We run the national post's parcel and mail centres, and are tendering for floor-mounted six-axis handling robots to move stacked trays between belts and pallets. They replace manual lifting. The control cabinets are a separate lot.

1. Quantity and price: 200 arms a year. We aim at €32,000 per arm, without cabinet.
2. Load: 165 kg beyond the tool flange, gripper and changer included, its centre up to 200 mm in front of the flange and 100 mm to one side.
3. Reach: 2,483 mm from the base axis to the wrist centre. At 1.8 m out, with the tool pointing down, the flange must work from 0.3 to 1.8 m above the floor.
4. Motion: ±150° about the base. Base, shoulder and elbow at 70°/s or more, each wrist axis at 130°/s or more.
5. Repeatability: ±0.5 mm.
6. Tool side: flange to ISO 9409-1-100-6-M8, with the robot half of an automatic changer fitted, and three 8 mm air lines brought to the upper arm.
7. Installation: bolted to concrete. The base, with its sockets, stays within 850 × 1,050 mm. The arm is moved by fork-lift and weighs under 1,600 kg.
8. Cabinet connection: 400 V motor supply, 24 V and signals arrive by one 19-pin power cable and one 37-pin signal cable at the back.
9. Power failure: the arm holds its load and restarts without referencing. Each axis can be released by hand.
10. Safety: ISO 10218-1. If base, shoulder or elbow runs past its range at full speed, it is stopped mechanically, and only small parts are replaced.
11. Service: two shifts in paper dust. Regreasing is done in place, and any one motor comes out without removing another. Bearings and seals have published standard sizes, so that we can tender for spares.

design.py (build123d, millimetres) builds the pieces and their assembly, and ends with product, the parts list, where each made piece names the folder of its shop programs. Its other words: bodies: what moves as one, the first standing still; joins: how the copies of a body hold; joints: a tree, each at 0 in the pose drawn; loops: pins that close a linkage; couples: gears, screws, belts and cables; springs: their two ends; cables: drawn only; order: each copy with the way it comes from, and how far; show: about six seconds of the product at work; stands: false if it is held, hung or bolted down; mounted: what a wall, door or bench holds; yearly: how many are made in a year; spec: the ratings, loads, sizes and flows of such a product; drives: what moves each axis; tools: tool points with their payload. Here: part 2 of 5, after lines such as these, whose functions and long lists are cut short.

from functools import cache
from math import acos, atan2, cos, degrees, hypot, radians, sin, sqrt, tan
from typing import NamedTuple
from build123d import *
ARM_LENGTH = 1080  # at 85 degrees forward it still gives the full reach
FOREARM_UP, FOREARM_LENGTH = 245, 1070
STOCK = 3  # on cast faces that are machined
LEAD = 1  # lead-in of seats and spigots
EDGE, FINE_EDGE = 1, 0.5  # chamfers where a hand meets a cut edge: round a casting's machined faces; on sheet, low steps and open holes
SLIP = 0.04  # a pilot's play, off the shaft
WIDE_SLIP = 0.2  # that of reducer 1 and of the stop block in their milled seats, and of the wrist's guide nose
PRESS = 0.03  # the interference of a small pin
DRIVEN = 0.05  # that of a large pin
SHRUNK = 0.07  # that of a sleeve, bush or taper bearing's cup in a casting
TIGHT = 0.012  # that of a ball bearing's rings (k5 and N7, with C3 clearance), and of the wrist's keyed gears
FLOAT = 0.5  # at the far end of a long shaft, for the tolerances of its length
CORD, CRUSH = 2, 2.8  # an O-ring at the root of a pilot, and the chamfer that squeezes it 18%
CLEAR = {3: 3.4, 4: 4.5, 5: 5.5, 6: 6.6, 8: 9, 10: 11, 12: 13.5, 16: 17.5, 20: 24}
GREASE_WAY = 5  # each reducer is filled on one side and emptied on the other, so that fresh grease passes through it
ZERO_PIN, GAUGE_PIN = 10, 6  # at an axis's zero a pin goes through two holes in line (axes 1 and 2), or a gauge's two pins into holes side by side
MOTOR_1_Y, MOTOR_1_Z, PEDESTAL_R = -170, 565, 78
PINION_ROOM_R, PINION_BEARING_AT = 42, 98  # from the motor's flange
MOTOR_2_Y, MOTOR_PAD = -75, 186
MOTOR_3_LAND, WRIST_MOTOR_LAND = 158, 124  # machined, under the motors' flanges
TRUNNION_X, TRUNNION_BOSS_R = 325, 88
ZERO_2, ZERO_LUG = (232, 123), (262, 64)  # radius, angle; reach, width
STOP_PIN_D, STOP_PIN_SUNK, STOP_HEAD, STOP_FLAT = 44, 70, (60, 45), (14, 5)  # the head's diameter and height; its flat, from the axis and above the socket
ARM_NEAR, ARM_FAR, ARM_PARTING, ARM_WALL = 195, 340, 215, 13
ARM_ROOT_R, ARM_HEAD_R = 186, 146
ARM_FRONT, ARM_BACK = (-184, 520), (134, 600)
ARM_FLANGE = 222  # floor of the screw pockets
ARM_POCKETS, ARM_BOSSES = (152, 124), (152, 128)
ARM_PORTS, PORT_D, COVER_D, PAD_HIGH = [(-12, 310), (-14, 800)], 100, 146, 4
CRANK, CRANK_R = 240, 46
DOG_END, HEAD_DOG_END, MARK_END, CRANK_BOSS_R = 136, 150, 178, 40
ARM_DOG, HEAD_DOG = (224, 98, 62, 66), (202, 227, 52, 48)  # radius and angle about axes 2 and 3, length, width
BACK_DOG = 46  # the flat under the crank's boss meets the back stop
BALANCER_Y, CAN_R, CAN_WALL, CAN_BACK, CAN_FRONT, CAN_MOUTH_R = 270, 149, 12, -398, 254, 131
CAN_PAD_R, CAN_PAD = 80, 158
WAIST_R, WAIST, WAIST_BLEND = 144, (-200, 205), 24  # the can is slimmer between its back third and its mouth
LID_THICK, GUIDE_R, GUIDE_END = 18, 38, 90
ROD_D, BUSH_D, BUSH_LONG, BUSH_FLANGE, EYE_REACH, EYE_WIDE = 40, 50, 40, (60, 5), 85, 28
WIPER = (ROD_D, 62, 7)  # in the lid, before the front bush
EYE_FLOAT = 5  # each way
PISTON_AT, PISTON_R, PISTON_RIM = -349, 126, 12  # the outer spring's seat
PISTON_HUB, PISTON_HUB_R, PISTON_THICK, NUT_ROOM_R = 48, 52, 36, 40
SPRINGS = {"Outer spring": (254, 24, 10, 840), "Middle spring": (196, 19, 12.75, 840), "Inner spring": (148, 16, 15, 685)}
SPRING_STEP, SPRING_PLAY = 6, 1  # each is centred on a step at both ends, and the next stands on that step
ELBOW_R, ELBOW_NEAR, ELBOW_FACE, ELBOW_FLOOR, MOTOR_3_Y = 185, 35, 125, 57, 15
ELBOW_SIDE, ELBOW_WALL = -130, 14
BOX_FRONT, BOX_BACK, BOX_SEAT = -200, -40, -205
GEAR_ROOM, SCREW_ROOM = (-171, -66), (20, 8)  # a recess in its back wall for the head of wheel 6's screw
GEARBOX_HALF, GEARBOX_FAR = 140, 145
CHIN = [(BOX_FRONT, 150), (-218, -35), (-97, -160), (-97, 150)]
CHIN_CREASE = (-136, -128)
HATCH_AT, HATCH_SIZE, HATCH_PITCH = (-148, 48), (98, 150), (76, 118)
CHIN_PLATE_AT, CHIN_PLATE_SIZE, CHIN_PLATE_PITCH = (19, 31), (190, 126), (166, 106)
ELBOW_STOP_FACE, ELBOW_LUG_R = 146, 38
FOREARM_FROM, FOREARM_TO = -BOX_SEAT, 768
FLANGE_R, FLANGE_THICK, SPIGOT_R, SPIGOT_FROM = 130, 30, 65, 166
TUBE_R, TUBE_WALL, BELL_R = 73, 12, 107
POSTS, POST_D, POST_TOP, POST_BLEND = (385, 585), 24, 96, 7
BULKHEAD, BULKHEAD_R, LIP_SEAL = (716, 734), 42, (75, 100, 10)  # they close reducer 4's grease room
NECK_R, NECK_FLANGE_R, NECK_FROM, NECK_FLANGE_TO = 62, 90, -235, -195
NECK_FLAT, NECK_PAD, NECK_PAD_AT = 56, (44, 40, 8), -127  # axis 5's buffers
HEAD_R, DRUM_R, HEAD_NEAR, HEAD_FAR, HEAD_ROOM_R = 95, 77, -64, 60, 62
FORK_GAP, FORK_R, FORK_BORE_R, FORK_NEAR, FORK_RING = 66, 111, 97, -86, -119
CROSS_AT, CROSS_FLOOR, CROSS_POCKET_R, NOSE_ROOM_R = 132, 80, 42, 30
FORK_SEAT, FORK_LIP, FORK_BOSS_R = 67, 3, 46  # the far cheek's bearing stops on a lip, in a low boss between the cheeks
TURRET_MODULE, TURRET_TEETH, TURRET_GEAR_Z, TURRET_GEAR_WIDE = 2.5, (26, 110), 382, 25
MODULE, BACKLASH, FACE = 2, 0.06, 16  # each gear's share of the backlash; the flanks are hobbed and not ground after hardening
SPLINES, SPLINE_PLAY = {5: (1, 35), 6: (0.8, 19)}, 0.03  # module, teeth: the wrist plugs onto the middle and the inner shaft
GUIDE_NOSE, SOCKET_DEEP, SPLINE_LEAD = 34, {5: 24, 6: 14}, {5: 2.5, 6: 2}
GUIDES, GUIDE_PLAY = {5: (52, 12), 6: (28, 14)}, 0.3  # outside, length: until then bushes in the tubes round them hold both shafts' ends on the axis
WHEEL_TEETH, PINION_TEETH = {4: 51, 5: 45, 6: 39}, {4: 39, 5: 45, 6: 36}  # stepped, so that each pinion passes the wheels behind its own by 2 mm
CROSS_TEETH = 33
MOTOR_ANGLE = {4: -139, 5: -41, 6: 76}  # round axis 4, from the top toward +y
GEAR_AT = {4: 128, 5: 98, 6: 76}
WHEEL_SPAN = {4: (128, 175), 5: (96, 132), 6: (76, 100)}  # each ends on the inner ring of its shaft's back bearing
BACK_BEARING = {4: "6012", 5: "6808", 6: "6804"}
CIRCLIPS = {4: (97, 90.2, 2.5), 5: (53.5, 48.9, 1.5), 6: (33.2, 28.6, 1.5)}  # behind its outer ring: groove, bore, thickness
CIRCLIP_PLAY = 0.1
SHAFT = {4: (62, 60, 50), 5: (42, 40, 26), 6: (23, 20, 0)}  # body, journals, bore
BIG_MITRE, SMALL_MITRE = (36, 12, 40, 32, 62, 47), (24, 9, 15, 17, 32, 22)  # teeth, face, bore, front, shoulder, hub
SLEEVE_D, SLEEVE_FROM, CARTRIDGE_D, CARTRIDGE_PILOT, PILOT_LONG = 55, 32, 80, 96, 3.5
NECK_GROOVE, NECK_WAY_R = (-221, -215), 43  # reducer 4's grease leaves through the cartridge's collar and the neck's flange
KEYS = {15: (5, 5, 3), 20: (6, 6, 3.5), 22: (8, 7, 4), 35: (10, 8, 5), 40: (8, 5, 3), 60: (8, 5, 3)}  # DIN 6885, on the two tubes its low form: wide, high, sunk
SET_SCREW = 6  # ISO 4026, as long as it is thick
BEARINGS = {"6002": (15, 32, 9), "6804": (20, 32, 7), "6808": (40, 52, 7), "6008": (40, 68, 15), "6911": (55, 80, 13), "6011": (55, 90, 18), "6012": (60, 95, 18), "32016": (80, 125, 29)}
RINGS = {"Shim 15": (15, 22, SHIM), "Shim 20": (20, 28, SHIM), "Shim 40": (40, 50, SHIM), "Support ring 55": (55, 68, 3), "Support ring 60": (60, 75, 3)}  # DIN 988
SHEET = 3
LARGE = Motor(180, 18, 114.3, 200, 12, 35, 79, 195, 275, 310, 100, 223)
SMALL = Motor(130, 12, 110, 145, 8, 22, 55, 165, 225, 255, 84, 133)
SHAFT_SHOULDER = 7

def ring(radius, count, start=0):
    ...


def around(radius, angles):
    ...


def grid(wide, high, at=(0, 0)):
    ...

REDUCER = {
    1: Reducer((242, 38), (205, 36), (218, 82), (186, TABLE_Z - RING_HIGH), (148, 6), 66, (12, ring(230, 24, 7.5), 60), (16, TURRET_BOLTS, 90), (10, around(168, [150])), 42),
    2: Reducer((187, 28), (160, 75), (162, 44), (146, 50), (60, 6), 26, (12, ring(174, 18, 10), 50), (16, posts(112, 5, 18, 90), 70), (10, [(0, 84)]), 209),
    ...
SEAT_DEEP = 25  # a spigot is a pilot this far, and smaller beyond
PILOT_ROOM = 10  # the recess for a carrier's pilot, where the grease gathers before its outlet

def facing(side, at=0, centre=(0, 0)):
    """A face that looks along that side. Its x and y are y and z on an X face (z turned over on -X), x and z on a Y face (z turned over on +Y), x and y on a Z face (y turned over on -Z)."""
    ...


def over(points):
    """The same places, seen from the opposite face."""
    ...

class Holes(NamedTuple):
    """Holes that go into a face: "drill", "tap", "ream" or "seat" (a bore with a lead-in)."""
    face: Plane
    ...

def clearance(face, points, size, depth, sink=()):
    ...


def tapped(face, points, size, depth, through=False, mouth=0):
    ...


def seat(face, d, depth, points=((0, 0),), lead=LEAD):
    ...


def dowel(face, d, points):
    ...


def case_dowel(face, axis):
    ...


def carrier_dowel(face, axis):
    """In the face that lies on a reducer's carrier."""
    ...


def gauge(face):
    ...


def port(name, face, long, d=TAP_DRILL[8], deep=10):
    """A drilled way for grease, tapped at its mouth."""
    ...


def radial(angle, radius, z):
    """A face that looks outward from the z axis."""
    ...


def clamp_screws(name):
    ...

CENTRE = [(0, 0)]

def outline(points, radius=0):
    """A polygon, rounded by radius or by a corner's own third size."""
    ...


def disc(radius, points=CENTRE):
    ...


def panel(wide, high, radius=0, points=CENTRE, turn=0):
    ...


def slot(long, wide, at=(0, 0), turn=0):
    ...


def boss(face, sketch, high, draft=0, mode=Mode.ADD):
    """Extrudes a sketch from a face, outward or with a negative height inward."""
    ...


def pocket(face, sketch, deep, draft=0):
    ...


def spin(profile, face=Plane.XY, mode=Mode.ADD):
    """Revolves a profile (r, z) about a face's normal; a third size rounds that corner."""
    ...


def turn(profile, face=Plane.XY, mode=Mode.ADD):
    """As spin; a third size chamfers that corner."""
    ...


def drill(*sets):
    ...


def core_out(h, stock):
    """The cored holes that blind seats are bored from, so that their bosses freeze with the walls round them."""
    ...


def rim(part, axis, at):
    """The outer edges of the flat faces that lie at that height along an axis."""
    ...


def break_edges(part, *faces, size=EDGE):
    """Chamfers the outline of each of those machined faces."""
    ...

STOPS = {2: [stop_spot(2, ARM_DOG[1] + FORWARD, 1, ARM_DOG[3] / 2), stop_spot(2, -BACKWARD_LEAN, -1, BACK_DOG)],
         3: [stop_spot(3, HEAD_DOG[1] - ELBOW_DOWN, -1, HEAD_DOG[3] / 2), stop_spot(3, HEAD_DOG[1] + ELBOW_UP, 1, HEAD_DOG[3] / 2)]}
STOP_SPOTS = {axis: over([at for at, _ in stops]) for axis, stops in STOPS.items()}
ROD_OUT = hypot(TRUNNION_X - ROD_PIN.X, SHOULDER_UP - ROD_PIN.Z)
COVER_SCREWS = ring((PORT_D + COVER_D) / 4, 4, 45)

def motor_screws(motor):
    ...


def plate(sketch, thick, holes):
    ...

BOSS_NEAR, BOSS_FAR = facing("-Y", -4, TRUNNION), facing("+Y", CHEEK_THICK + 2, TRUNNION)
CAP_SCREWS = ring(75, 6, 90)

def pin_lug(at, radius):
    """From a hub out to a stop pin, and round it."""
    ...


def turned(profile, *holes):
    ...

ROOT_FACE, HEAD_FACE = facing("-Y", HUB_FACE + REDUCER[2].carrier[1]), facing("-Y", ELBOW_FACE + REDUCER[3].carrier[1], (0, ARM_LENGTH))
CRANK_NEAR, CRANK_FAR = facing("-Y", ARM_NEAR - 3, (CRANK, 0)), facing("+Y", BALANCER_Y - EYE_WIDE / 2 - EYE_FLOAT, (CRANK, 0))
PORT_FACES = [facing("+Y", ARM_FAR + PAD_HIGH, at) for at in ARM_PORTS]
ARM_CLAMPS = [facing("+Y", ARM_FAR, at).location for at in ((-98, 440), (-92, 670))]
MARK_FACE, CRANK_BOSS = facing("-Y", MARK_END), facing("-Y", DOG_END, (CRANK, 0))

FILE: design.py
ARM_HOLES = {
    "root pilot": seat(ROOT_FACE, 2 * REDUCER[2].pilot[0], PILOT_ROOM, lead=CRUSH),
    "head pilot": seat(HEAD_FACE, 2 * REDUCER[3].pilot[0], PILOT_ROOM, lead=CRUSH),
    "root": clearance(facing("+Y", ARM_FLANGE), REDUCER[2].output_screws[1], 16, ARM_FLANGE - ROOT_FACE.origin.Y),
    "head": clearance(facing("+Y", ARM_FLANGE, (0, ARM_LENGTH)), REDUCER[3].output_screws[1], 16, ARM_FLANGE - HEAD_FACE.origin.Y),
    **port("root grease", facing("+Y", ARM_FLANGE), ARM_FLANGE - ROOT_FACE.origin.Y - PILOT_ROOM),
    **port("head grease", facing("+Y", ARM_FLANGE, (0, ARM_LENGTH)), ARM_FLANGE - HEAD_FACE.origin.Y - PILOT_ROOM),
    "root dowel": carrier_dowel(ROOT_FACE, 2),
    "head dowel": carrier_dowel(HEAD_FACE, 3),
    "zero 2": Holes(MARK_FACE, around(ZERO_2[0], ZERO_2[1:]), ZERO_PIN, 16, "ream"),
    "zero 3": gauge(facing("+X", ARM_HEAD_R, (ARM_PARTING + 5, ARM_LENGTH))),
    "pin head": seat(CRANK_BOSS, 50, CRANK_NEAR.origin.Y - DOG_END),
    "pin": seat(CRANK_NEAR, ROD_D, CRANK_FAR.origin.Y - CRANK_NEAR.origin.Y),
    **{f"port {k}": tapped(face, COVER_SCREWS, 6, ARM_WALL + PAD_HIGH, True) for k, face in enumerate(PORT_FACES)},
    **{f"clamp {k}": tapped(Plane(place), clamp_screws("Conduit clamp"), 6, ARM_WALL, True) for k, place in enumerate(ARM_CLAMPS)},
}


def arm_outline(inset):
    """Seen from the side: a bowed front and a hollow back between the two hubs."""
    root, head = ARM_ROOT_R - inset, ARM_HEAD_R - inset
    ends = [around(root, [179])[0], (around(head, [173])[0][0], ARM_LENGTH + around(head, [173])[0][1]), (around(head, [-6])[0][0], ARM_LENGTH + around(head, [-6])[0][1]), around(root, [9])[0]]
    with BuildSketch() as side:
        with BuildLine():
            ThreePointArc(ends[0], (ARM_FRONT[0] + inset, ARM_FRONT[1]), ends[1])
            ThreePointArc(ends[1], (0, ARM_LENGTH + head), ends[2])
            ThreePointArc(ends[2], (ARM_BACK[0] - inset, ARM_BACK[1]), ends[3])
            ThreePointArc(ends[3], (0, -root), ends[0])
        make_face()
    return side.sketch


def arm_shell(wall, edge):
    """The arm's box section with its draft and round edges; with a wall, the room in it."""
    near, far, draft = ARM_NEAR + wall, ARM_FAR - wall, tan(radians(1.2))
    lean = (far - edge - ARM_PARTING) * draft
    turns = [radians(a) for a in (0, 25, 50, 72, 88)]
    low = [(near + edge * (1 - sin(t) / sin(turns[-1])), edge * (1 - cos(t))) for t in turns[::-1]]
    high = [(far - edge + edge * sin(t) / sin(turns[-1]), lean + edge * (1 - cos(t))) for t in turns]
    with BuildPart() as shell:
        for rows in (low, [low[-1], high[0]], high):
            loft([facing("-Y", y) * arm_outline(wall + inset) for y, inset in rows])
    return shell.part


def dog_section(dog):
    radius, angle, long, wide = dog
    return panel(long, wide, 6, around(radius, [angle]), angle)


def arm_body(stock=0):
    edge = ARM_PARTING - ARM_NEAR
    with BuildPart() as body:
        add(arm_shell(0, edge))
        for face, radius in zip((ROOT_FACE, HEAD_FACE), ARM_BOSSES):
            deep = face.origin.Y - ARM_NEAR
            spin([(0, stock), (radius - 6, stock), (radius - 5, 0), (radius - 3, deep), (radius - 3, deep - 5), (0, deep - 5)], face)
        crank = outline([(CRANK - 130, -75), (CRANK + CRANK_R, -CRANK_R, CRANK_R - 12), (CRANK + CRANK_R, CRANK_R, CRANK_R - 12), (CRANK - 130, 75)])
        boss(facing("-Y", ARM_PARTING), crank, ARM_PARTING - ARM_NEAR - 1, 2)
        boss(facing("+Y", ARM_PARTING), crank, CRANK_FAR.origin.Y - 14 - ARM_PARTING, 2)
        boss(facing("-Y", ARM_PARTING, (CRANK, 0)), disc(CRANK_BOSS_R), ARM_PARTING - DOG_END, 2)
        spin([(0, ARM_PARTING), (30, ARM_PARTING), (28, CRANK_FAR.origin.Y + stock), (0, CRANK_FAR.origin.Y + stock)], facing("+Y", 0, (CRANK, 0)))
        boss(facing("-Y", ARM_NEAR + 2), dog_section(ARM_DOG), ARM_NEAR + 2 - DOG_END, 1.5)
        boss(facing("-Y", ARM_PARTING), panel(ARM_DOG[2], BACK_DOG + 1, 6, [(ARM_DOG[0], -(BACK_DOG + 1) / 2)]), ARM_PARTING - DOG_END, 1.5)
        for end in (HEAD_DOG_END, ARM_PARTING + 30):
            boss(facing("-Y", ARM_PARTING, (0, ARM_LENGTH)), dog_section(HEAD_DOG), ARM_PARTING - end, 1.5)
        boss(facing("-Y", ARM_NEAR + 8), dog_section((*ZERO_2, 40, 56)), ARM_NEAR + 8 - MARK_END, 2)
        for face in PORT_FACES:
            spin([(0, stock), (COVER_D / 2 + 1.5, stock), (COVER_D / 2 + 2, -PAD_HIGH - 1), (0, -PAD_HIGH - 1)], face)
        for at, radius in zip((0, ARM_LENGTH), ARM_POCKETS):
            spin([(0, ARM_FLANGE + stock), (radius - 14, ARM_FLANGE + stock), (radius - 14, ARM_FLANGE + STOCK + 0.5), (radius - 4, ARM_FLANGE + 5, 5), (radius, ARM_FAR + 1), (0, ARM_FAR + 1)], facing("+Y", 0, (0, at)), Mode.SUBTRACT)
    return body.part


def arm_room(above=0):
    """The cored hollow between the hubs and its two ports."""
    with BuildPart() as room:
        add(arm_shell(ARM_WALL, ARM_PARTING - ARM_NEAR - 10))
        for at, radius in zip((0, ARM_LENGTH), ARM_POCKETS):
            pocket(facing("+Y", ARM_FAR, (0, at)), disc(radius + 40), ARM_FAR)
        for at, (radius, angle, *_) in ((0, ARM_DOG), (ARM_LENGTH, HEAD_DOG)):  # the wall is doubled under the dogs
            pocket(facing("+Y", ARM_NEAR + 2 * ARM_WALL, (0, at)), disc(60, over(around(radius, [angle]))), 2 * ARM_WALL)
        for face in PORT_FACES:
            boss(face.offset(above), disc(PORT_D / 2), -above - 40)
    return room.part


def make_lower_arm():
    with BuildPart() as arm:
        add(arm_body())
        add(arm_room(), mode=Mode.SUBTRACT)
        break_edges(arm, ROOT_FACE, HEAD_FACE, CRANK_FAR, *PORT_FACES)
        drill(*ARM_HOLES.values())
    return arm.part


def make_round_cover():
    return plate(disc(COVER_D / 2), SHEET, [(COVER_SCREWS, CLEAR[6])])


# ---------------------------------------------------------------- balancer

CAN_FACE, CAN_END, CAN_SIDE = facing("+Z", CAN_FRONT), facing("-Z", CAN_BACK), facing("-Y", -CAN_PAD)
LID_SCREWS, TRUNNION_SCREWS = ring(CAN_MOUTH_R + 8, 12, 15), ring(62, 6, 0)
TRUNNION_FLANGE, TRUNNION_PILOT = 16, 40
CAN_HOLES = {
    "mouth": seat(CAN_FACE, 2 * CAN_MOUTH_R, 44),
    "lid": tapped(CAN_FACE, LID_SCREWS, 8, 20),
    "cover": tapped(CAN_END, COVER_SCREWS, 6, 14, True),
    "pilot": seat(CAN_SIDE, TRUNNION_PILOT, 10),
    "trunnion": tapped(CAN_SIDE, TRUNNION_SCREWS, 12, 46, True),
    "vents": Holes(facing("-X", -CAN_R), over([(0, CAN_BACK + 50), (0, CAN_FRONT - 80)]), 6.8, CAN_R - WAIST_R + CAN_WALL + 1, "drill", True),  # underneath
}


def can_body(stock=0):
    with BuildPart() as body:
        spin([(0, CAN_BACK), (COVER_D / 2 + 2, CAN_BACK), (CAN_R, CAN_BACK + 7, 22), (CAN_R, WAIST[0] - WAIST_BLEND, 40), (WAIST_R, WAIST[0], 40),
              (WAIST_R, WAIST[1], 40), (CAN_R, WAIST[1] + WAIST_BLEND, 40), (CAN_R, CAN_FRONT + stock), (0, CAN_FRONT + stock)])
        spin([(0, 100), (CAN_PAD_R + 2, 100), (CAN_PAD_R, CAN_PAD + stock), (0, CAN_PAD + stock)], facing("-Y"))
    return body.part


def can_room(past=0):
    inner, waist, mouth = CAN_R - CAN_WALL, WAIST_R - CAN_WALL, CAN_MOUTH_R - STOCK
    with BuildPart() as room:
        spin([(0, CAN_BACK - past), (PORT_D / 2, CAN_BACK - past), (PORT_D / 2, CAN_BACK + 14), (COVER_D / 2, CAN_BACK + 14), (inner, CAN_BACK + 20, 12),
              (inner, WAIST[0] - WAIST_BLEND, 40), (waist, WAIST[0], 40), (waist, CAN_FRONT - 58, 10), (mouth, CAN_FRONT - 34), (mouth, CAN_FRONT + past), (0, CAN_FRONT + past)])
    return room.part


def make_balancer_can():
    with BuildPart() as can:
        add(can_body())
        add(can_room(), mode=Mode.SUBTRACT)
        break_edges(can, CAN_FACE, CAN_SIDE)
        drill(*CAN_HOLES.values())
    return can.part


LID_SPIGOT, BUSH_SEAT = 3, LID_THICK - WIPER[2] - BUSH_FLANGE[1]
LID_HOLES = {"screws": clearance(facing("+Z", LID_THICK), LID_SCREWS, 8, LID_THICK)}
SPRING_PILOTS = [outside / 2 - wire - SPRING_PLAY for outside, wire, *_ in SPRINGS.values()]
SPRING_SEAT = {name: k * SPRING_STEP for k, name in enumerate(SPRINGS)}
SPRING_FITTED = {name: CAN_FRONT - LID_SPIGOT - PISTON_AT - 2 * high for name, high in SPRING_SEAT.items()}
SPRING_STEPS = [corner for r, z in zip(SPRING_PILOTS, SPRING_SEAT.values()) for corner in ((r, z), (r, z + SPRING_STEP, LEAD))]


def lid_profile():
    tail, bush, spigot = GUIDE_END - CAN_FRONT, BUSH_D / 2, CAN_MOUTH_R - SLIP
    steps = [(r, -LID_SPIGOT - z, *corner) for r, z, *corner in SPRING_STEPS[::-1]]
    return [(bush, tail, LEAD), (GUIDE_R, tail, LEAD), (GUIDE_R, steps[0][1]), *steps, (spigot, -LID_SPIGOT, LEAD), (spigot, 0), (CAN_R - 2, 0), (CAN_R - 2, LID_THICK, LEAD),
            (WIPER[1] / 2, LID_THICK, LEAD), (WIPER[1] / 2, BUSH_SEAT), (bush, BUSH_SEAT, LEAD)]


def make_balancer_lid():
    return turned(lid_profile(), *LID_HOLES.values())


ROD_NUT, EYE_THREAD = (30, 2, 46, 24), (35, 1.5, 34)  # M30 x 2 nut: flats, height; M35 x 1.5, long
EYE_RELIEF = 6  # the rod end's mouth clears the thread's run-out
PISTON_BORE_R, NUT_AT = (ROD_NUT[0] + 0.1) / 2, PISTON_HUB - PISTON_THICK
PISTON_PROFILE = [(PISTON_BORE_R, NUT_AT, LEAD), (NUT_ROOM_R, NUT_AT), (NUT_ROOM_R, -PISTON_RIM, LEAD), (PISTON_R, -PISTON_RIM, LEAD), (PISTON_R, 0, LEAD), *SPRING_STEPS, (PISTON_HUB_R, SPRING_STEPS[-1][1]), (PISTON_HUB_R, PISTON_HUB, 4), (PISTON_BORE_R, PISTON_HUB, LEAD)]
ROD_SHOULDERS = (PISTON_AT + PISTON_HUB, round(ROD_OUT, 1) - EYE_REACH)
ROD_ENDS = (PISTON_AT + NUT_AT - ROD_NUT[3] - 4, ROD_SHOULDERS[1] + EYE_THREAD[2])
ROD_PROFILE = [(0, ROD_ENDS[0]), (ROD_NUT[0] / 2, ROD_ENDS[0], 1.5), (ROD_NUT[0] / 2, ROD_SHOULDERS[0]), (ROD_D / 2, ROD_SHOULDERS[0], LEAD), (ROD_D / 2, ROD_SHOULDERS[1], LEAD), (EYE_THREAD[0] / 2, ROD_SHOULDERS[1]), (EYE_THREAD[0] / 2, ROD_ENDS[1], 1.5), (0, ROD_ENDS[1])]
ROD_THREADS = [{"male": True, "d": ROD_NUT[0], "pitch": ROD_NUT[1], "from": (0, 0, ROD_ENDS[0]), "to": (0, 0, ROD_ENDS[0] + 34)}, {"male": True, "d": EYE_THREAD[0], "pitch": EYE_THREAD[1], "from": (0, 0, ROD_ENDS[1]), "to": (0, 0, ROD_ENDS[1] - 30)}]
PIN_TIGHT, PIN_HEAD = ARM_HOLES["pin"].depth - 1, 12
PIN_LONG = ARM_HOLES["pin"].depth + EYE_WIDE + 2 * EYE_FLOAT
PIN_PROFILE = [(0, -PIN_LONG), ((ROD_D - SLIP) / 2, -PIN_LONG, LEAD), ((ROD_D - SLIP) / 2, -PIN_TIGHT), ((ROD_D + DRIVEN) / 2, -PIN_TIGHT), ((ROD_D + DRIVEN) / 2, 0), (24, 0), (24, PIN_HEAD, LEAD), (0, PIN_HEAD)]
PIN_HOLES = {"end": tapped(facing("-Z", -PIN_LONG), CENTRE, 16, 30)}
# The nut clamps both cones on the spacer, which is ground to the length that gives the taper bearings 8 kN of preload
JOURNAL_FROM, NUT_FACE = BALANCER_Y - CAN_PAD - BOSS_FAR.origin.Y, BALANCER_Y - CAN_PAD
JOURNAL_R, JOURNAL_TO = (BEARINGS["32016"][0] + PRESS) / 2, NUT_FACE - 7
TRUNNION_NUT = (80, 2, 105, 15)  # M80 x 2: outside, height
TRUNNION_END, SPACER_FROM = NUT_FACE + TRUNNION_NUT[3] + 2, JOURNAL_FROM + BEARINGS["32016"][2]
SPACER_SIZE = (BEARINGS["32016"][0] + 0.2, 92, NUT_FACE - BEARINGS["32016"][2] - SPACER_FROM)  # bore, outside, length
TRUNNION_PROFILE = [(0, -8), (TRUNNION_PILOT / 2 - SLIP / 2, -8, LEAD), (TRUNNION_PILOT / 2 - SLIP / 2, 0), (CAN_PAD_R - 2, 0), (CAN_PAD_R - 2, TRUNNION_FLANGE, LEAD), (JOURNAL_R + 7, TRUNNION_FLANGE), (JOURNAL_R + 7, JOURNAL_FROM), (JOURNAL_R, JOURNAL_FROM),
                    (JOURNAL_R, JOURNAL_TO - LEAD), (TRUNNION_NUT[0] / 2, JOURNAL_TO), (TRUNNION_NUT[0] / 2, TRUNNION_END, 1.5), (0, TRUNNION_END)]
TRUNNION_THREAD = {"male": True, "d": TRUNNION_NUT[0], "pitch": TRUNNION_NUT[1], "from": (0, 0, TRUNNION_END), "to": (0, 0, NUT_FACE - 4)}
TRUNNION_HOLES = {"flange": clearance(facing("+Z", TRUNNION_FLANGE), TRUNNION_SCREWS, 12, TRUNNION_FLANGE)}
SPACER_PROFILE = [(SPACER_SIZE[0] / 2, 0, 0.5), (SPACER_SIZE[1] / 2, 0), (SPACER_SIZE[1] / 2, SPACER_SIZE[2]), (SPACER_SIZE[0] / 2, SPACER_SIZE[2], 0.5)]
CAP_RIM, CAP_HIGH = 10, 22
CAP_PROFILE = [(0, CAP_HIGH - 8), (56, CAP_HIGH - 8), (56, -3), (BEARINGS["32016"][1] / 2 - SLIP, -3, LEAD), (BEARINGS["32016"][1] / 2 - SLIP, 0), (TRUNNION_BOSS_R - 2, 0), (TRUNNION_BOSS_R - 2, CAP_RIM, LEAD), (65, CAP_RIM), (62, CAP_HIGH), (0, CAP_HIGH)]
CAP_HOLES = {"screws": clearance(facing("+Z", CAP_RIM), CAP_SCREWS, 8, CAP_RIM), "grease": tapped(facing("+Z", CAP_HIGH), [(0, 46)], 8, 8, True)}


def make_piston():
    return turned(PISTON_PROFILE)


def make_piston_rod():
    return turned(ROD_PROFILE)


def make_rod_pin():
    return turned(PIN_PROFILE, *PIN_HOLES.values())


def make_trunnion():
    return turned(TRUNNION_PROFILE, *TRUNNION_HOLES.values())


def make_trunnion_spacer():
    return turned(SPACER_PROFILE)


def make_trunnion_cap():
    return turned(CAP_PROFILE, *CAP_HOLES.values())


def tube(bore, outside, long):
    return turned([(bore / 2, 0), (outside / 2, 0), (outside / 2, long), (bore / 2, long)])


def spring(name):
    outside, wire, *_ = SPRINGS[name]
    return tube(outside - 2 * wire, outside, SPRING_FITTED[name])


def make_outer_spring():
    return spring("Outer spring")


def make_middle_spring():
    return spring("Middle spring")


def make_inner_spring():
    return spring("Inner spring")


# ---------------------------------------------------------------- elbow and forearm

ELBOW_SEAT, MOTOR_3_FACE, HATCH_FACE = facing("+Y", ELBOW_FACE), facing("-Y", MOTOR_3_Y), facing("-Y", ELBOW_SIDE - 2, HATCH_AT)
FRONT_FACE, BACK_FACE = facing("-X", BOX_SEAT, (0, FOREARM_UP)), facing("+X", BOX_BACK, (0, FOREARM_UP))
MOTOR_AT = {axis: around(MODULE * (WHEEL_TEETH[axis] + teeth) / 2, [MOTOR_ANGLE[axis]])[0] for axis, teeth in PINION_TEETH.items()}  # up, across
MOTOR_SPOTS = [(y, up) for up, y in MOTOR_AT.values()]
CHIN_ROOM = [(-190, 104), (-202, -28), (CHIN[2][0] - ELBOW_WALL, -122), (CHIN[2][0] - ELBOW_WALL, 104)]
CHIN_POCKET = [(-188, 102), (-199, -16), (-176, -16), (-170, 42), (-134, 102)]  # beside the reducer
FOREARM_SCREWS, HATCH_SCREWS = ring(116, 12, 15), grid(*HATCH_PITCH)
ELBOW_CLAMP, HOSE_CLAMP = [Pos(x, y, FOREARM_UP + GEARBOX_HALF) for x, y in ((-140, 42), (-164, -62))]
CHIN_SLOPE = (CHIN[0][0] - CHIN[1][0]) / (CHIN[0][1] - CHIN[1][1])
CHIN_FACE = Plane((CHIN[1][0] + (CHIN_PLATE_AT[1] - CHIN[1][1]) * CHIN_SLOPE, *CHIN_PLATE_AT), (0, 1, 0), (-1, 0, CHIN_SLOPE))
CHIN_SCREWS = grid(*CHIN_PLATE_PITCH) + [(0, way * CHIN_PLATE_PITCH[1] / 2) for way in (-1, 1)]
AIR_PORTS = [(42 * k - 75, 0) for k in range(3)]
ELBOW_STOPS, ELBOW_PIN_FACES = facing("+Y", ELBOW_STOP_FACE), [facing("+Y", ELBOW_STOP_FACE, at) for at, _ in STOPS[3]]
FOREARM_DOWEL = (hypot(*FOREARM_SCREWS[0]), 0)
ELBOW_HOLES = {
    "reducer seat": seat(ELBOW_SEAT, 2 * REDUCER[3].spigot[0], SEAT_DEEP + 2),
    "reducer": tapped(ELBOW_SEAT, REDUCER[3].case_screws[1], 12, 25),
    "case dowel": case_dowel(ELBOW_SEAT, 3),
    "stop pins": seat(ELBOW_STOPS, STOP_PIN_D, STOP_PIN_SUNK, STOP_SPOTS[3]),
    "zero 3": gauge(facing("+X", ELBOW_R, (ELBOW_FACE - 25, 0))),
    "motor 3 pilot": seat(MOTOR_3_FACE, LARGE.pilot, 10, lead=CRUSH),
    "motor 3": tapped(MOTOR_3_FACE, motor_screws(LARGE), 12, 25),
    "forearm seat": seat(FRONT_FACE, 2 * SPIGOT_R, GEAR_ROOM[0] - BOX_SEAT, lead=CRUSH),
    "forearm": tapped(FRONT_FACE, FOREARM_SCREWS, 10, 23),
    "forearm dowel": dowel(FRONT_FACE, 10, [(0, -FOREARM_DOWEL[0])]),
    "motor pilots": seat(BACK_FACE, SMALL.pilot, 9, MOTOR_SPOTS, CRUSH),
    "motors": tapped(BACK_FACE, [(y + u, z + v) for y, z in MOTOR_SPOTS for u, v in motor_screws(SMALL)], 8, 16),
    "hatch": tapped(HATCH_FACE, HATCH_SCREWS, 6, 11),
    "hub grease": tapped(facing("-Y", ELBOW_NEAR), [(12, -118), (118, 12)], 8, ELBOW_FLOOR - ELBOW_NEAR, True),
    "box grease": tapped(facing("-Y", ELBOW_SIDE), [(-152, 246), (-152, 160)], 8, ELBOW_WALL, True),
    "chin plate": tapped(CHIN_FACE, CHIN_SCREWS, 6, 9),
    "clamp": tapped(Plane(ELBOW_CLAMP), clamp_screws("Conduit clamp"), 6, 12),
    "hose clamp": tapped(Plane(HOSE_CLAMP), clamp_screws("Hose clamp"), 6, 12),
}


def gearbox_outline(inset, corner):
    """Round the three wrist motors, about axis 4."""
    near, far, half = ELBOW_SIDE + inset, GEARBOX_FAR - inset, GEARBOX_HALF - inset
    top = [(near + corner, half), (near, half - corner)] if corner else [(near, half)]
    return outline([(near, -half), (far - 75, -half), (far, 75 - half), (far, half - 75), (far - 75, half), *top], 20 - inset / 2)


def chin_bevel(wall):
    """Takes the chin's near lower edge off, or that of the room behind such a wall."""
    near = ELBOW_SIDE + wall
    boss(facing("+X", -240), outline([(near, CHIN[1][1]), (near + 28, CHIN[2][1] - 1), (ELBOW_SIDE - 10, CHIN[2][1] - 1), (ELBOW_SIDE - 10, CHIN[1][1])]), 200, mode=Mode.SUBTRACT)


def elbow_chin():
    with BuildPart() as chin:
        boss(facing("-Y", ELBOW_SIDE), outline([*CHIN[:2], CHIN_CREASE, *CHIN[2:]]), ELBOW_SIDE - ELBOW_FACE + 3)
        chin_bevel(0)
        fillet([e for e in chin.edges() if e.center().X < CHIN[2][0] - 5 and e.center().Y < -100 and e.center().Z < 140 and abs(e.center().Z - CHIN[1][1]) > 5], 4)
    return chin.part


def chin_room():
    with BuildPart() as room:
        boss(facing("-Y", ELBOW_SIDE + ELBOW_WALL + 6), outline(CHIN_ROOM, 10), ELBOW_SIDE + ELBOW_WALL + 6 - ELBOW_NEAR)
        chin_bevel(ELBOW_WALL + 1)
        boss(facing("-Y", ELBOW_NEAR - 10), outline(CHIN_POCKET, 6), ELBOW_NEAR - 10 - ELBOW_FACE + 3 + ELBOW_WALL)
    return room.part


def gear_room():
    """A full wall stays toward reducer 3's room, round the stop pin and under the clamps' screws."""
    with BuildPart() as room:
        boss(facing("+X", GEAR_ROOM[0], (0, FOREARM_UP)), gearbox_outline(ELBOW_WALL, 27), GEAR_ROOM[1] - GEAR_ROOM[0])
        boss(facing("+Y", ELBOW_FLOOR - ELBOW_WALL), disc(REDUCER[3].spigot[0] - STOCK + ELBOW_WALL), GEARBOX_FAR, mode=Mode.SUBTRACT)
        pocket(ELBOW_STOPS, disc(STOP_PIN_D / 2 + 11, STOP_SPOTS[3][:1]), STOP_PIN_SUNK + 10)
        boss(facing("+X", GEAR_ROOM[1], (0, FOREARM_UP)), disc(SCREW_ROOM[0] / 2), SCREW_ROOM[1])
        for name in ("clamp", "hose clamp"):
            pocket(ELBOW_HOLES[name].face, disc(11, ELBOW_HOLES[name].points[1:]), ELBOW_WALL + 7)
    return room.part


def elbow_gearbox(stock):
    with BuildPart() as box:
        boss(facing("+X", BOX_FRONT, (0, FOREARM_UP)), gearbox_outline(0, 35), BOX_BACK - BOX_FRONT - 4)
        fillet(rim(box, Axis.X, BOX_FRONT), 5)
        boss(BACK_FACE.offset(-2), gearbox_outline(-4, 0), -20)
        for at in MOTOR_SPOTS:
            boss(BACK_FACE.offset(stock), panel(WRIST_MOTOR_LAND, WRIST_MOTOR_LAND, 4, [at]), -6 - stock)
        boss(FRONT_FACE.offset(stock), disc(FLANGE_R - 2), -16 - stock)
    return box.part


def elbow_ramp():
    """The hub's rim rises to the chin."""
    with BuildPart() as ramp:
        spin([(ELBOW_R - 20, -110), (ELBOW_R - 1, -110), (ELBOW_R - 1, ELBOW_NEAR + 8), (ELBOW_R - 20, ELBOW_NEAR + 8)], facing("+Y"))
        boss(facing("+Z", -ELBOW_R - 5), outline([(CHIN[2][0] - 8, -102), (CHIN[2][0], -100), (60, ELBOW_NEAR + 8), (CHIN[2][0] - 8, ELBOW_NEAR + 8)]), 100, mode=Mode.INTERSECT)
    return ramp.part

def elbow_casting(stock=0):
    with BuildPart() as elbow:
        spin([(0, ELBOW_NEAR), (ELBOW_R - 26, ELBOW_NEAR), (ELBOW_R - 22, ELBOW_NEAR - 4), (ELBOW_R, ELBOW_NEAR - 4, 6), (ELBOW_R, ELBOW_FACE - 3, 4), (REDUCER[3].flange[0] + 5, ELBOW_FACE - 3), (REDUCER[3].flange[0] + 2 - stock, ELBOW_FACE + stock), (0, ELBOW_FACE + stock)], facing("+Y"))
        boss(ELBOW_STOPS.offset(stock), pin_lug(STOP_SPOTS[3][1], ELBOW_LUG_R + 4), -STOP_PIN_SUNK - 10 - stock)
        add(elbow_chin())
        add(elbow_gearbox(stock))
        add(elbow_ramp())
        boss(MOTOR_3_FACE.offset(-2), panel(MOTOR_PAD, MOTOR_PAD, 16), MOTOR_3_Y - ELBOW_NEAR)
        boss(MOTOR_3_FACE.offset(stock), panel(MOTOR_3_LAND, MOTOR_3_LAND, 12), -4 - stock)
        boss(HATCH_FACE.offset(stock), panel(*HATCH_SIZE, 6), -6 - stock)
        boss(ELBOW_STOPS.offset(stock), disc(ELBOW_LUG_R, STOP_SPOTS[3][:1]), -STOP_PIN_SUNK - stock)
        boss(ELBOW_SEAT.offset(stock), disc(REDUCER[3].flange[0] + 4), GEARBOX_FAR, mode=Mode.SUBTRACT)
        # cored rooms
        motor_core, hub_core = LARGE.pilot / 2 - STOCK, REDUCER[3].spigot[0] - STOCK
        spin([(0, MOTOR_3_Y - stock), (motor_core, MOTOR_3_Y - stock), (motor_core, ELBOW_FLOOR, 4), (hub_core, ELBOW_FLOOR, 4), (hub_core, ELBOW_FACE + stock), (0, ELBOW_FACE + stock)], facing("+Y"), Mode.SUBTRACT)
        add(gear_room(), mode=Mode.SUBTRACT)
        pocket(FRONT_FACE.offset(stock), disc(SPIGOT_R - STOCK), 40 + stock)
        pocket(BACK_FACE.offset(stock), disc(SMALL.pilot / 2 - STOCK, MOTOR_SPOTS), 30 + stock)
        add(chin_room(), mode=Mode.SUBTRACT)
        pocket(CHIN_FACE, panel(112, 70, 12, AIR_PORTS[1:2]), ELBOW_WALL + 8)
        pocket(HATCH_FACE.offset(stock), panel(54, 100, 12), 30 + stock)
        core_out(ELBOW_HOLES["stop pins"], stock)
    return elbow.part


def make_elbow_housing():
    with BuildPart() as elbow:
        add(elbow_casting())
        break_edges(elbow, *ELBOW_PIN_FACES, size=FINE_EDGE)
        drill(*ELBOW_HOLES.values())
    return elbow.part


GLAND_AT, GLAND_D = (-8, 0), 25
HATCH_HOLES = [(HATCH_SCREWS, CLEAR[6]), ([GLAND_AT], GLAND_D + 0.4)]
CHIN_HOLES = [(CHIN_SCREWS, CLEAR[6]), (AIR_PORTS, 8.4)]


def make_elbow_plate():
    return plate(panel(*HATCH_SIZE, 6), SHEET, HATCH_HOLES)


def make_chin_plate():
    return plate(panel(*CHIN_PLATE_SIZE, 8), SHEET, CHIN_HOLES)


FOREARM_FACE = facing("+Z", FOREARM_TO)
FOREARM_HOLES = {
    "flange": clearance(facing("+Z", FOREARM_FROM + FLANGE_THICK), FOREARM_SCREWS, 10, FLANGE_THICK),
    "dowel": dowel(facing("-Z", FOREARM_FROM), 10, [FOREARM_DOWEL]),
    "reducer": tapped(FOREARM_FACE, REDUCER[4].case_screws[1], 8, 20),
    "case dowel": case_dowel(FOREARM_FACE, 4),
    "zero 4": gauge(radial(90, BELL_R, FOREARM_TO - 12)),
    **{name: tapped(radial(angle, BELL_R, BULKHEAD[1] + 7), CENTRE, 8, BELL_R - REDUCER[4].spigot[0] + 1, True) for name, angle in (("grease in", 45), ("grease out", 135))},
    "posts": tapped(facing("+X", POST_TOP), [(0, at) for at in POSTS], 12, 21),
}
FOREARM_SEATS = {"bearing": seat(facing("-Z", SPIGOT_FROM), BEARINGS["6012"][1] - TIGHT, WHEEL_SPAN[4][1] + BEARINGS["6012"][2] - SPIGOT_FROM), "reducer": seat(FOREARM_FACE, 2 * REDUCER[4].spigot[0], FOREARM_TO - BULKHEAD[1]),
                 "seal": seat(facing("+Z", BULKHEAD[1]), *LIP_SEAL[1:])}
FLARE_R = 100


def circlip_groove(axis):
    """Its diameter, and where it begins and ends."""
    groove, _, thick = CIRCLIPS[axis]
    return groove, WHEEL_SPAN[axis][1] - thick - CIRCLIP_PLAY, WHEEL_SPAN[axis][1]


def inner_groove(d, low, high):
    boss(Plane.XY.offset(low), disc(d / 2), high - low, mode=Mode.SUBTRACT)


def forearm_body():
    front = FOREARM_FROM + FLANGE_THICK
    with BuildPart() as body:
        spin([(0, SPIGOT_FROM), (SPIGOT_R - SLIP, SPIGOT_FROM), (SPIGOT_R - SLIP, FOREARM_FROM), (FLANGE_R, FOREARM_FROM), (FLANGE_R, front), (FLARE_R + 2, front), (FLARE_R + 2, front + 5), (FLARE_R, front + 7),
              (TUBE_R, front + 72, 180), (TUBE_R, FOREARM_TO - 76, 14), (BELL_R, FOREARM_TO - 36, 8), (BELL_R, FOREARM_TO), (0, FOREARM_TO)])
        for at in POSTS:
            spin([(0, TUBE_R - 6), (POST_D / 2 + POST_BLEND + 1, TUBE_R - 6), (POST_D / 2 + POST_BLEND + 1, TUBE_R - 3), (POST_D / 2, TUBE_R + 2, POST_BLEND), (POST_D / 2, POST_TOP), (0, POST_TOP)], facing("+X", 0, (0, at)))
    return body.part


def forearm_room(past=0, stock=0):
    """The cored bore."""
    back, front, inner = BEARINGS["6012"][1] / 2 - STOCK - 1, REDUCER[4].spigot[0] - STOCK, TUBE_R - TUBE_WALL
    with BuildPart() as room:
        spin([(0, SPIGOT_FROM - past), (back, SPIGOT_FROM - past), (back, FOREARM_FROM + 2), (FLARE_R - 22, FOREARM_FROM + 26, 10), (inner, FOREARM_FROM + 100, 100), (inner, BULKHEAD[0], 6),
              (BULKHEAD_R, BULKHEAD[0]), (BULKHEAD_R, BULKHEAD[1] + stock), (front, BULKHEAD[1] + stock), (front, FOREARM_TO + past), (0, FOREARM_TO + past)])
    return room.part


def make_forearm():
    with BuildPart() as forearm:
        add(forearm_body())
        add(forearm_room(), mode=Mode.SUBTRACT)
        chamfer(rim(forearm, Axis.Z, SPIGOT_FROM), LEAD)
        break_edges(forearm, facing("-Z", FOREARM_FROM), FOREARM_HOLES["flange"].face, FOREARM_FACE)
        drill(*FOREARM_SEATS.values(), *FOREARM_HOLES.values())
        inner_groove(*circlip_groove(4))
    return forearm.part


# ---------------------------------------------------------------- gears and shafts


def tooth_angle(module, teeth, radius, play=BACKLASH):
    """Half a 20 degree involute tooth's angle at that radius."""
    pitch, pressure = module * teeth / 2, radians(20)
    there = acos(min(1, pitch * cos(pressure) / radius))
    return radians(90 / teeth) - play / 2 / pitch + tan(pressure) - pressure - tan(there) + there


def toothed(teeth, side):
    """A gear's outline from three points (radius, half angle) of a flank; a tooth lies on +x."""
    step = radians(360 / teeth)
    spot = lambda radius, angle: (radius * cos(angle), radius * sin(angle))
    (root, wide), _, (tip, land) = side
    edges = []
    for k in range(teeth):
        at = k * step
        edges += [Edge.make_three_point_arc(*[spot(r, at - half) for r, half in side]), Edge.make_three_point_arc(spot(tip, at - land), spot(tip, at), spot(tip, at + land)),
                  Edge.make_three_point_arc(*[spot(r, at + half) for r, half in side[::-1]]), Edge.make_three_point_arc(spot(root, at + wide), spot(root, at + step / 2), spot(root, at + step - wide))]
    return Face(Wire(edges))


def flank(module, teeth, play):
    pitch = module * teeth / 2
    return [(r, tooth_angle(module, teeth, r, play)) for r in (pitch - 1.25 * module, pitch, pitch + module)]


def spur(module, teeth, play=BACKLASH):
    return toothed(teeth, flank(module, teeth, play))


def cut_teeth(module, teeth, span, play=BACKLASH):
    with BuildSketch() as gaps:
        Circle(module * (teeth + 4) / 2)
        add(spur(module, teeth, play), mode=Mode.SUBTRACT)
    boss(Plane.XY.offset(span[0]), gaps.sketch, span[1] - span[0], mode=Mode.SUBTRACT)


def socket_bore(module, teeth):
    return round(module * (teeth - 2) + 0.2, 1)


def socket_points(module, teeth):
    """The broach of a splined socket."""
    pitch = module * teeth / 2
    side = [(r, tooth_angle(module, teeth, r, 0)) for r in (pitch - module, pitch, pitch + 0.6 * module, pitch + 1.2 * module)]
    tooth = [(r, -half) for r, half in side] + side[::-1]
    return [around(r, [360 * k / teeth + degrees(angle)])[0] for k in range(teeth) for r, angle in tooth]


def mesh(teeth, angle, other, toward):
    """The angle of a gear that meshes with one at that angle, from which it lies toward that direction."""
    return toward + 180 + 180 / other - (angle - toward) * teeth / other


def keyway_top(d):
    return d / 2 + KEYS[d][1] - KEYS[d][2] + 0.3


def keyway(d, low, high, face=Plane.XY):
    boss(face.offset(low), panel(keyway_top(d), KEYS[d][0], 0, [(keyway_top(d) / 2, 0)]), high - low, mode=Mode.SUBTRACT)


class Gear(NamedTuple):
    module: float
    teeth: int
    span: tuple  # of the teeth
    ends: tuple
    bore: float
    hub: float
    recess: tuple = ()  # at the upper end: diameter, depth
    keyed: bool = True
    nose: float = 0  # at the upper end: it reaches through a circlip to a bearing's inner ring
    holes: tuple = ()
    journal: tuple = ()  # on the hub: diameter, from, to, its shoulder's diameter
    lead: tuple = ()  # a chamfer on the ends of teeth that slide into mesh

    def profile(self):
        (low, high), (first, last), tip, bore, hub = self.span, self.ends, self.module * (self.teeth + 2) / 2, self.bore / 2, self.hub / 2
        before = [(hub, first, 0.5), (hub, low)] if first < low else []
        if self.journal:
            d, start, end, shoulder = self.journal
            before = [(hub, first, 0.5), (hub, start - 4), (d / 2, start - 1), (d / 2, end), (shoulder / 2, end), (shoulder / 2, low)]
        after = [(hub, high), (hub, last, 0.5)] if last > high else []
        if self.nose:
            after = [(hub, high), (hub, last - WHEEL_NOSE), (self.nose / 2, last - WHEEL_NOSE), (self.nose / 2, last)]
        inside = [(self.recess[0] / 2, last, 0.5), (self.recess[0] / 2, last - self.recess[1]), (bore, last - self.recess[1])] if self.recess else [(bore, last, 0.5)]
        return [(bore, first, 0.5), *before, (tip, low, *self.lead), (tip, high, *self.lead), *after, *inside]


def set_screw_hole(hub, bore, at):
    """Through a hub, a quarter turn from its keyway."""
    return tapped(facing("+Y", hub / 2, (0, at)), CENTRE, SET_SCREW, (hub - bore) / 2 + 0.5, True)


WHEEL_HUB, WHEEL_NOSES, WHEEL_NOSE = {4: 74, 5: 54, 6: 36}, {4: 0, 5: 44, 6: 24}, 6
WHEEL_HOLES = {axis: set_screw_hole(WHEEL_HUB[axis], SHAFT[axis][1], at) for axis, at in ((4, SPIGOT_FROM - 8), (5, GEAR_AT[5] + FACE + 6))}
PINION_END = {4: GEAR_AT[4] + FACE + 1, 5: GEAR_AT[5] + FACE + 1, 6: SMALL.shaft_end - BOX_BACK + 2}
CROSS_TO = CROSS_FLOOR + 2 + FACE
GEARS = {
    "Turret pinion": Gear(TURRET_MODULE, TURRET_TEETH[0], (MOTOR_1_Z - TURRET_GEAR_Z - TURRET_GEAR_WIDE - 2, MOTOR_1_Z - TURRET_GEAR_Z + 2), (SHAFT_SHOULDER, MOTOR_1_Z - TURRET_GEAR_Z + 2), LARGE.shaft, 54, (46, 17),
                          journal=(BEARINGS["6011"][0] + TIGHT, PINION_BEARING_AT, PINION_BEARING_AT + BEARINGS["6011"][2] + RINGS["Support ring 55"][2], 58)),
    **{f"Pinion {axis}": Gear(MODULE, teeth, (GEAR_AT[axis] + BOX_BACK - 1, GEAR_AT[axis] + BOX_BACK + FACE + 1), (SHAFT_SHOULDER, PINION_END[axis] + BOX_BACK), SMALL.shaft, 40, lead=(LEAD,)) for axis, teeth in PINION_TEETH.items()},
    **{f"Wheel {axis}": Gear(MODULE, teeth, (GEAR_AT[axis], GEAR_AT[axis] + FACE), WHEEL_SPAN[axis], SHAFT[axis][1], WHEEL_HUB[axis], nose=WHEEL_NOSES[axis],
                             holes=(WHEEL_HOLES[axis],) if axis in WHEEL_HOLES else (), lead=(LEAD,)) for axis, teeth in WHEEL_TEETH.items()},
    "Cross gear": Gear(MODULE, CROSS_TEETH, (CROSS_FLOOR + 2, CROSS_TO), (CROSS_FLOOR, CROSS_TO), 15, 23),
    "Idler gear": Gear(MODULE, CROSS_TEETH, (CROSS_FLOOR + 2, CROSS_TO), (CROSS_FLOOR + 2, CROSS_TO), 28, 40, (BEARINGS["6002"][1] - TIGHT, 12), False),
}


def gear(name):
    g = GEARS[name]
    with BuildPart() as wheel:
        turn(g.profile())
        cut_teeth(g.module, g.teeth, g.span)
        if g.keyed:
            keyway(g.bore, *g.ends)
        drill(*g.holes)
    return wheel.part


def make_turret_pinion():
    return gear("Turret pinion")


def make_pinion_4():
    return gear("Pinion 4")


def make_pinion_5():
    return gear("Pinion 5")


def make_pinion_6():
    return gear("Pinion 6")


def make_wheel_4():
    return gear("Wheel 4")


def make_wheel_5():
    return gear("Wheel 5")


def make_wheel_6():
    return gear("Wheel 6")


def make_cross_gear():
    return gear("Cross gear")


def make_idler_gear():
    return gear("Idler gear")


class Shaft(NamedTuple):
    profile: list
    keys: list  # diameter, middle, length
    holes: list = []
    spline: tuple = ()  # module, teeth, span
    socket: tuple = ()
    groove: tuple = ()  # for a circlip


TUBE_SOCKET = 14  # the outer shaft's socket ends this far past reducer 4's mounting face
MITRE_BACK = SMALL_MITRE[4]
CARTRIDGE_FROM, CARTRIDGE_STEP = NECK_FROM - PILOT_LONG, NECK_FROM + 26
CHIP_ROOM, HOB_ROOM = 8, 14
SLEEVE_END = CARTRIDGE_FROM - SOCKET_DEEP[5] - CHIP_ROOM  # of the bevel sleeve; from the wrist centre
SPINDLE_SPLINE = (CARTRIDGE_FROM - HOB_ROOM - SOCKET_DEEP[6] + 2, CARTRIDGE_FROM - HOB_ROOM)
SHAFT_END = {4: FOREARM_TO + TUBE_SOCKET - FLOAT, 5: FOREARM_LENGTH + SLEEVE_END + SOCKET_DEEP[5] - 1, 6: FOREARM_LENGTH + SPINDLE_SPLINE[1] + 1}
INPUT_TAIL = BULKHEAD[1] - LIP_SEAL[2] - 4  # where reducer 4's input ends


def spline_radii(axis):
    """Of the tips, and of the neck that the hob runs out into."""
    module, teeth = SPLINES[axis]
    return module * (teeth + 2) / 2, int(module * (teeth - 2.5)) / 2


def tube_bore(axis):
    """From the front: the seat of the next shaft's guide bush, the tube's bore, and the seat of that shaft's back bearing."""
    (guide, long), (_, race, wide), bore = GUIDES[axis + 1], BEARINGS[BACK_BEARING[axis + 1]], SHAFT[axis][2] / 2
    last, shoulder, race = SHAFT_END[axis], WHEEL_SPAN[axis + 1][1] + wide, (race - TIGHT) / 2
    return [(guide / 2, last, 0.5), (guide / 2, last - long), (bore, last - long), (bore, shoulder), (race, shoulder), (race, WHEEL_SPAN[axis][0], 0.5)]


def outer_shaft():
    (body, journal, _), first, last = [d / 2 for d in SHAFT[4]], WHEEL_SPAN[4][0], SHAFT_END[4]
    shoulder, socket = WHEEL_SPAN[4][1] + BEARINGS["6012"][2] + RINGS["Support ring 60"][2], INPUT_TAIL - FLOAT
    return Shaft([(journal + TIGHT / 2, first, LEAD), (journal + TIGHT / 2, shoulder), (body, shoulder), (body, socket), (journal - SLIP / 4, socket), (journal - SLIP / 4, last, LEAD), *tube_bore(4)],
                 [(SHAFT[4][1], first + 28, 28), (SHAFT[4][1], last - 28, 25)], groove=circlip_groove(5))


def middle_shaft():
    (body, journal, _), first, last = [d / 2 for d in SHAFT[5]], WHEEL_SPAN[5][0], SHAFT_END[5]
    back, start, (tip, neck) = WHEEL_SPAN[5][1] + BEARINGS["6808"][2], last - SOCKET_DEEP[5] - 2, spline_radii(5)
    return Shaft([(journal + TIGHT / 2, first, LEAD), (journal + TIGHT / 2, back), (body, back), (body, start - HOB_ROOM), (neck, start - HOB_ROOM), (neck, start), (tip, start), (tip, last, SPLINE_LEAD[5]), *tube_bore(5)],
                 [(SHAFT[5][1], first + 22, 18)], spline=(*SPLINES[5], (start, last)), groove=circlip_groove(6))


def inner_shaft():
    (body, journal, _), first, last = [d / 2 for d in SHAFT[6]], WHEEL_SPAN[6][0] + 1, SHAFT_END[6]
    back, tight, bore, floor = WHEEL_SPAN[6][1] + BEARINGS["6804"][2], journal + TIGHT / 2, socket_bore(*SPLINES[6]) / 2, last - SOCKET_DEEP[6] - CHIP_ROOM
    return Shaft([(0, first), (tight, first, 0.5), (tight, back), (body, back), (body, last, LEAD), (bore, last, SPLINE_LEAD[6]), (bore, floor), (0, floor)],
                 [(SHAFT[6][1], first + 9.5, 14)], [tapped(facing("-Z", first), CENTRE, 6, 16)], socket=(*SPLINES[6], (last - SOCKET_DEEP[6], last)))


def bevel_sleeve():
    """It carries axis 5's mitre pinion in the neck cartridge."""
    collar, journal, bore, last = 23, (SHAFT[5][1] + TIGHT) / 2, SHAFT[5][2] / 2, -BIG_MITRE[3]
    race, wide, socket = (BEARINGS["6804"][1] - TIGHT) / 2, BEARINGS["6804"][2], socket_bore(*SPLINES[5]) / 2
    return Shaft([(socket, SLEEVE_END, SPLINE_LEAD[5]), (collar, SLEEVE_END, LEAD), (collar, CARTRIDGE_FROM), (journal, CARTRIDGE_FROM), (journal, last, LEAD), (race, last, 0.5), (race, last - wide), (bore, last - wide), (bore, CARTRIDGE_FROM + wide), (race, CARTRIDGE_FROM + wide), (race, CARTRIDGE_FROM), (socket, CARTRIDGE_FROM)],
                 [(SHAFT[5][1], last - 19, 18)], socket=(*SPLINES[5], (SLEEVE_END, SLEEVE_END + SOCKET_DEEP[5])))


def bevel_spindle():
    """It carries axis 6's first mitre gear in the bevel sleeve."""
    body, journal, stub, wide = SHAFT[6][0] / 2, (SHAFT[6][1] + TIGHT) / 2, (SMALL_MITRE[2] + TIGHT) / 2, BEARINGS["6804"][2]
    (first, start), last, nose, (tip, neck) = SPINDLE_SPLINE, -SMALL_MITRE[3] - 1, -MITRE_BACK, spline_radii(6)
    return Shaft([(0, first), (tip, first, SPLINE_LEAD[6]), (tip, start), (neck, start), (neck, CARTRIDGE_FROM), (journal, CARTRIDGE_FROM), (journal, CARTRIDGE_FROM + wide), (body, CARTRIDGE_FROM + wide), (body, nose - wide), (journal, nose - wide), (journal, nose, 0.5), (stub, nose), (stub, last, 0.5), (0, last)],
                 [(SMALL_MITRE[2], last - 7, 12)], [tapped(facing("+Z", last), CENTRE, 5, 14)], (*SPLINES[6], SPINDLE_SPLINE))


def cross_shaft():
    first, last, tight, wide = SMALL_MITRE[3] + 1, CROSS_TO - 1, (BEARINGS["6002"][0] + TIGHT) / 2, BEARINGS["6002"][2]
    body = BEARINGS["6002"][0] / 2 + 2
    return Shaft([(0, first), (tight, first, 0.5), (tight, SLEEVE_FROM + wide), (body, SLEEVE_FROM + wide), (body, CROSS_FLOOR - wide), (tight, CROSS_FLOOR - wide), (tight, last, 0.5), (0, last)],
                 [(15, first + 7, 12), (15, last - 8, 14)], [tapped(facing("-Z", first), CENTRE, 5, 14), tapped(facing("+Z", last), CENTRE, 5, 14)])


SHAFTS = {"Outer shaft": outer_shaft(), "Middle shaft": middle_shaft(), "Inner shaft": inner_shaft(), "Bevel sleeve": bevel_sleeve(), "Bevel spindle": bevel_spindle(), "Cross shaft": cross_shaft()}


def keyseat(d, middle, long):
    boss(facing("+X", d / 2 - KEYS[d][2]), slot(long, KEYS[d][0], (0, middle), 90), KEYS[d][1], mode=Mode.SUBTRACT)


def shaft(name):
    s = SHAFTS[name]
    with BuildPart() as piece:
        turn(s.profile)
        for key in s.keys:
            keyseat(*key)
        if s.spline:
            cut_teeth(*s.spline, SPLINE_PLAY)
        if s.socket:
            module, teeth, (start, end) = s.socket
            boss(Plane.XY.offset(start), outline(socket_points(module, teeth)), end - start, mode=Mode.SUBTRACT)
        if s.groove:
            inner_groove(*s.groove)
        drill(*s.holes)
    return piece.part


def make_outer_shaft():
    return shaft("Outer shaft")


def make_middle_shaft():
    return shaft("Middle shaft")


def make_inner_shaft():
    return shaft("Inner shaft")


def make_bevel_sleeve():
    return shaft("Bevel sleeve")


def make_bevel_spindle():
    return shaft("Bevel spindle")


def make_cross_shaft():
    return shaft("Cross shaft")


def guide_profile(axis):
    """Its mouth, toward the elbow, catches the shaft's end. Once the wrist is on, the shaft runs clear of it."""
    (outside, long), bore = GUIDES[axis], (SHAFT[axis][0] + GUIDE_PLAY) / 2
    return [(bore, 0, (SHAFT[axis - 1][2] - SHAFT[axis][0]) / 2 - 0.5), ((outside + DRIVEN) / 2, 0, 0.5), ((outside + DRIVEN) / 2, long), (bore, long, 0.5)]


def make_middle_guide():
    return turned(guide_profile(5))


def make_inner_guide():
    return turned(guide_profile(6))


NECK_LAND = (-104, -80)  # the cartridge's second seat, just behind its front bearing


def cartridge_profile():
    """Pressed into the neck at both ends, down to its collar; the nose guides the wrist into reducer 4, and the pilot centres it."""
    race, wide, last = (BEARINGS["6008"][1] - TIGHT) / 2, BEARINGS["6008"][2], -BIG_MITRE[4]
    pilot, collar, body = (CARTRIDGE_PILOT - SLIP) / 2, (CARTRIDGE_PILOT + PRESS) / 2, (CARTRIDGE_D + PRESS) / 2
    nose, tip, mouth = REDUCER[4].bore - WIDE_SLIP / 2, CARTRIDGE_FROM - GUIDE_NOSE, BEARINGS["6008"][1] / 2 + 0.5
    return [(race, CARTRIDGE_FROM), (mouth, CARTRIDGE_FROM - 2), (mouth, tip, 0.5), (nose, tip, 1.5), (nose, CARTRIDGE_FROM), (pilot, CARTRIDGE_FROM, LEAD), (pilot, NECK_FROM + CRUSH), (collar, NECK_FROM + CRUSH), (collar, CARTRIDGE_STEP, LEAD), (body, CARTRIDGE_STEP), (body, NECK_LAND[1]), (CARTRIDGE_D / 2 - 0.5, NECK_LAND[1] + 2), (CARTRIDGE_D / 2 - 0.5, last, LEAD),
            (race, last, LEAD), (race, last - wide), (30, last - wide), (30, CARTRIDGE_FROM + wide), (race, CARTRIDGE_FROM + wide)]


def cross_sleeve_profile():
    race, wide, outer = (BEARINGS["6002"][1] - TIGHT) / 2, BEARINGS["6002"][2], SLEEVE_D / 2
    relief = SLEEVE_FROM + wide + 2  # the shrink fit stays off the inner bearing
    return [(race, SLEEVE_FROM, 0.5), (outer - 1, SLEEVE_FROM, 2), (outer - 1, relief), (outer + SHRUNK / 2, relief, 0.5), (outer + SHRUNK / 2, HEAD_FAR), (outer + 2, HEAD_FAR), (outer + 2, FORK_SEAT), (outer + TIGHT / 2, FORK_SEAT), (outer + TIGHT / 2, CROSS_FLOOR, LEAD), (race, CROSS_FLOOR, 0.5),
            (race, CROSS_FLOOR - wide), (14, CROSS_FLOOR - wide), (14, SLEEVE_FROM + wide), (race, SLEEVE_FROM + wide)]


SLEEVE_HOLES = tapped(facing("+Z", CROSS_FLOOR), ring(22, 2), 5, 10)  # for a puller
IDLER_SEAT = CROSS_TO - GEARS["Idler gear"].recess[1]
IDLER_TOP = IDLER_SEAT + BEARINGS["6002"][2]
IDLER_PROFILE = [(0, FORK_GAP + 1), (6 + PRESS / 2, FORK_GAP + 1, 0.5), (6 + PRESS / 2, CROSS_FLOOR), (9.5, CROSS_FLOOR), (9.5, IDLER_SEAT), (7.5 + TIGHT / 2, IDLER_SEAT), (7.5 + TIGHT / 2, IDLER_TOP - 0.5, 0.5), (0, IDLER_TOP - 0.5)]
IDLER_HOLES = {"end": tapped(facing("+Z", IDLER_TOP - 0.5), CENTRE, 5, 14)}


CARTRIDGE_WAY = Holes(facing("-Z", CARTRIDGE_FROM), [(NECK_WAY_R, 0)], GREASE_WAY, NECK_GROOVE[0] - CARTRIDGE_FROM, "drill", True)


def make_neck_cartridge():
    with BuildPart() as cartridge:
        turn(cartridge_profile())
        spin([(CARTRIDGE_D / 2, NECK_GROOVE[0]), (CARTRIDGE_D, NECK_GROOVE[0]), (CARTRIDGE_D, NECK_GROOVE[1]), (CARTRIDGE_D / 2, NECK_GROOVE[1])], mode=Mode.SUBTRACT)
        drill(CARTRIDGE_WAY)
    return cartridge.part


def make_cross_sleeve():
    return turned(cross_sleeve_profile(), SLEEVE_HOLES)


def make_idler_pin():
    return turned(IDLER_PROFILE, *IDLER_HOLES.values())


# ---------------------------------------------------------------- wrist

NECK_FACE, HEAD_SEAT, HEAD_BACK = facing("-Z", NECK_FROM), facing("-Y", HEAD_NEAR), facing("+Y", HEAD_FAR)
NECK_PADS = [radial(angle, NECK_FLAT, NECK_PAD_AT) for angle in (0, 180)]
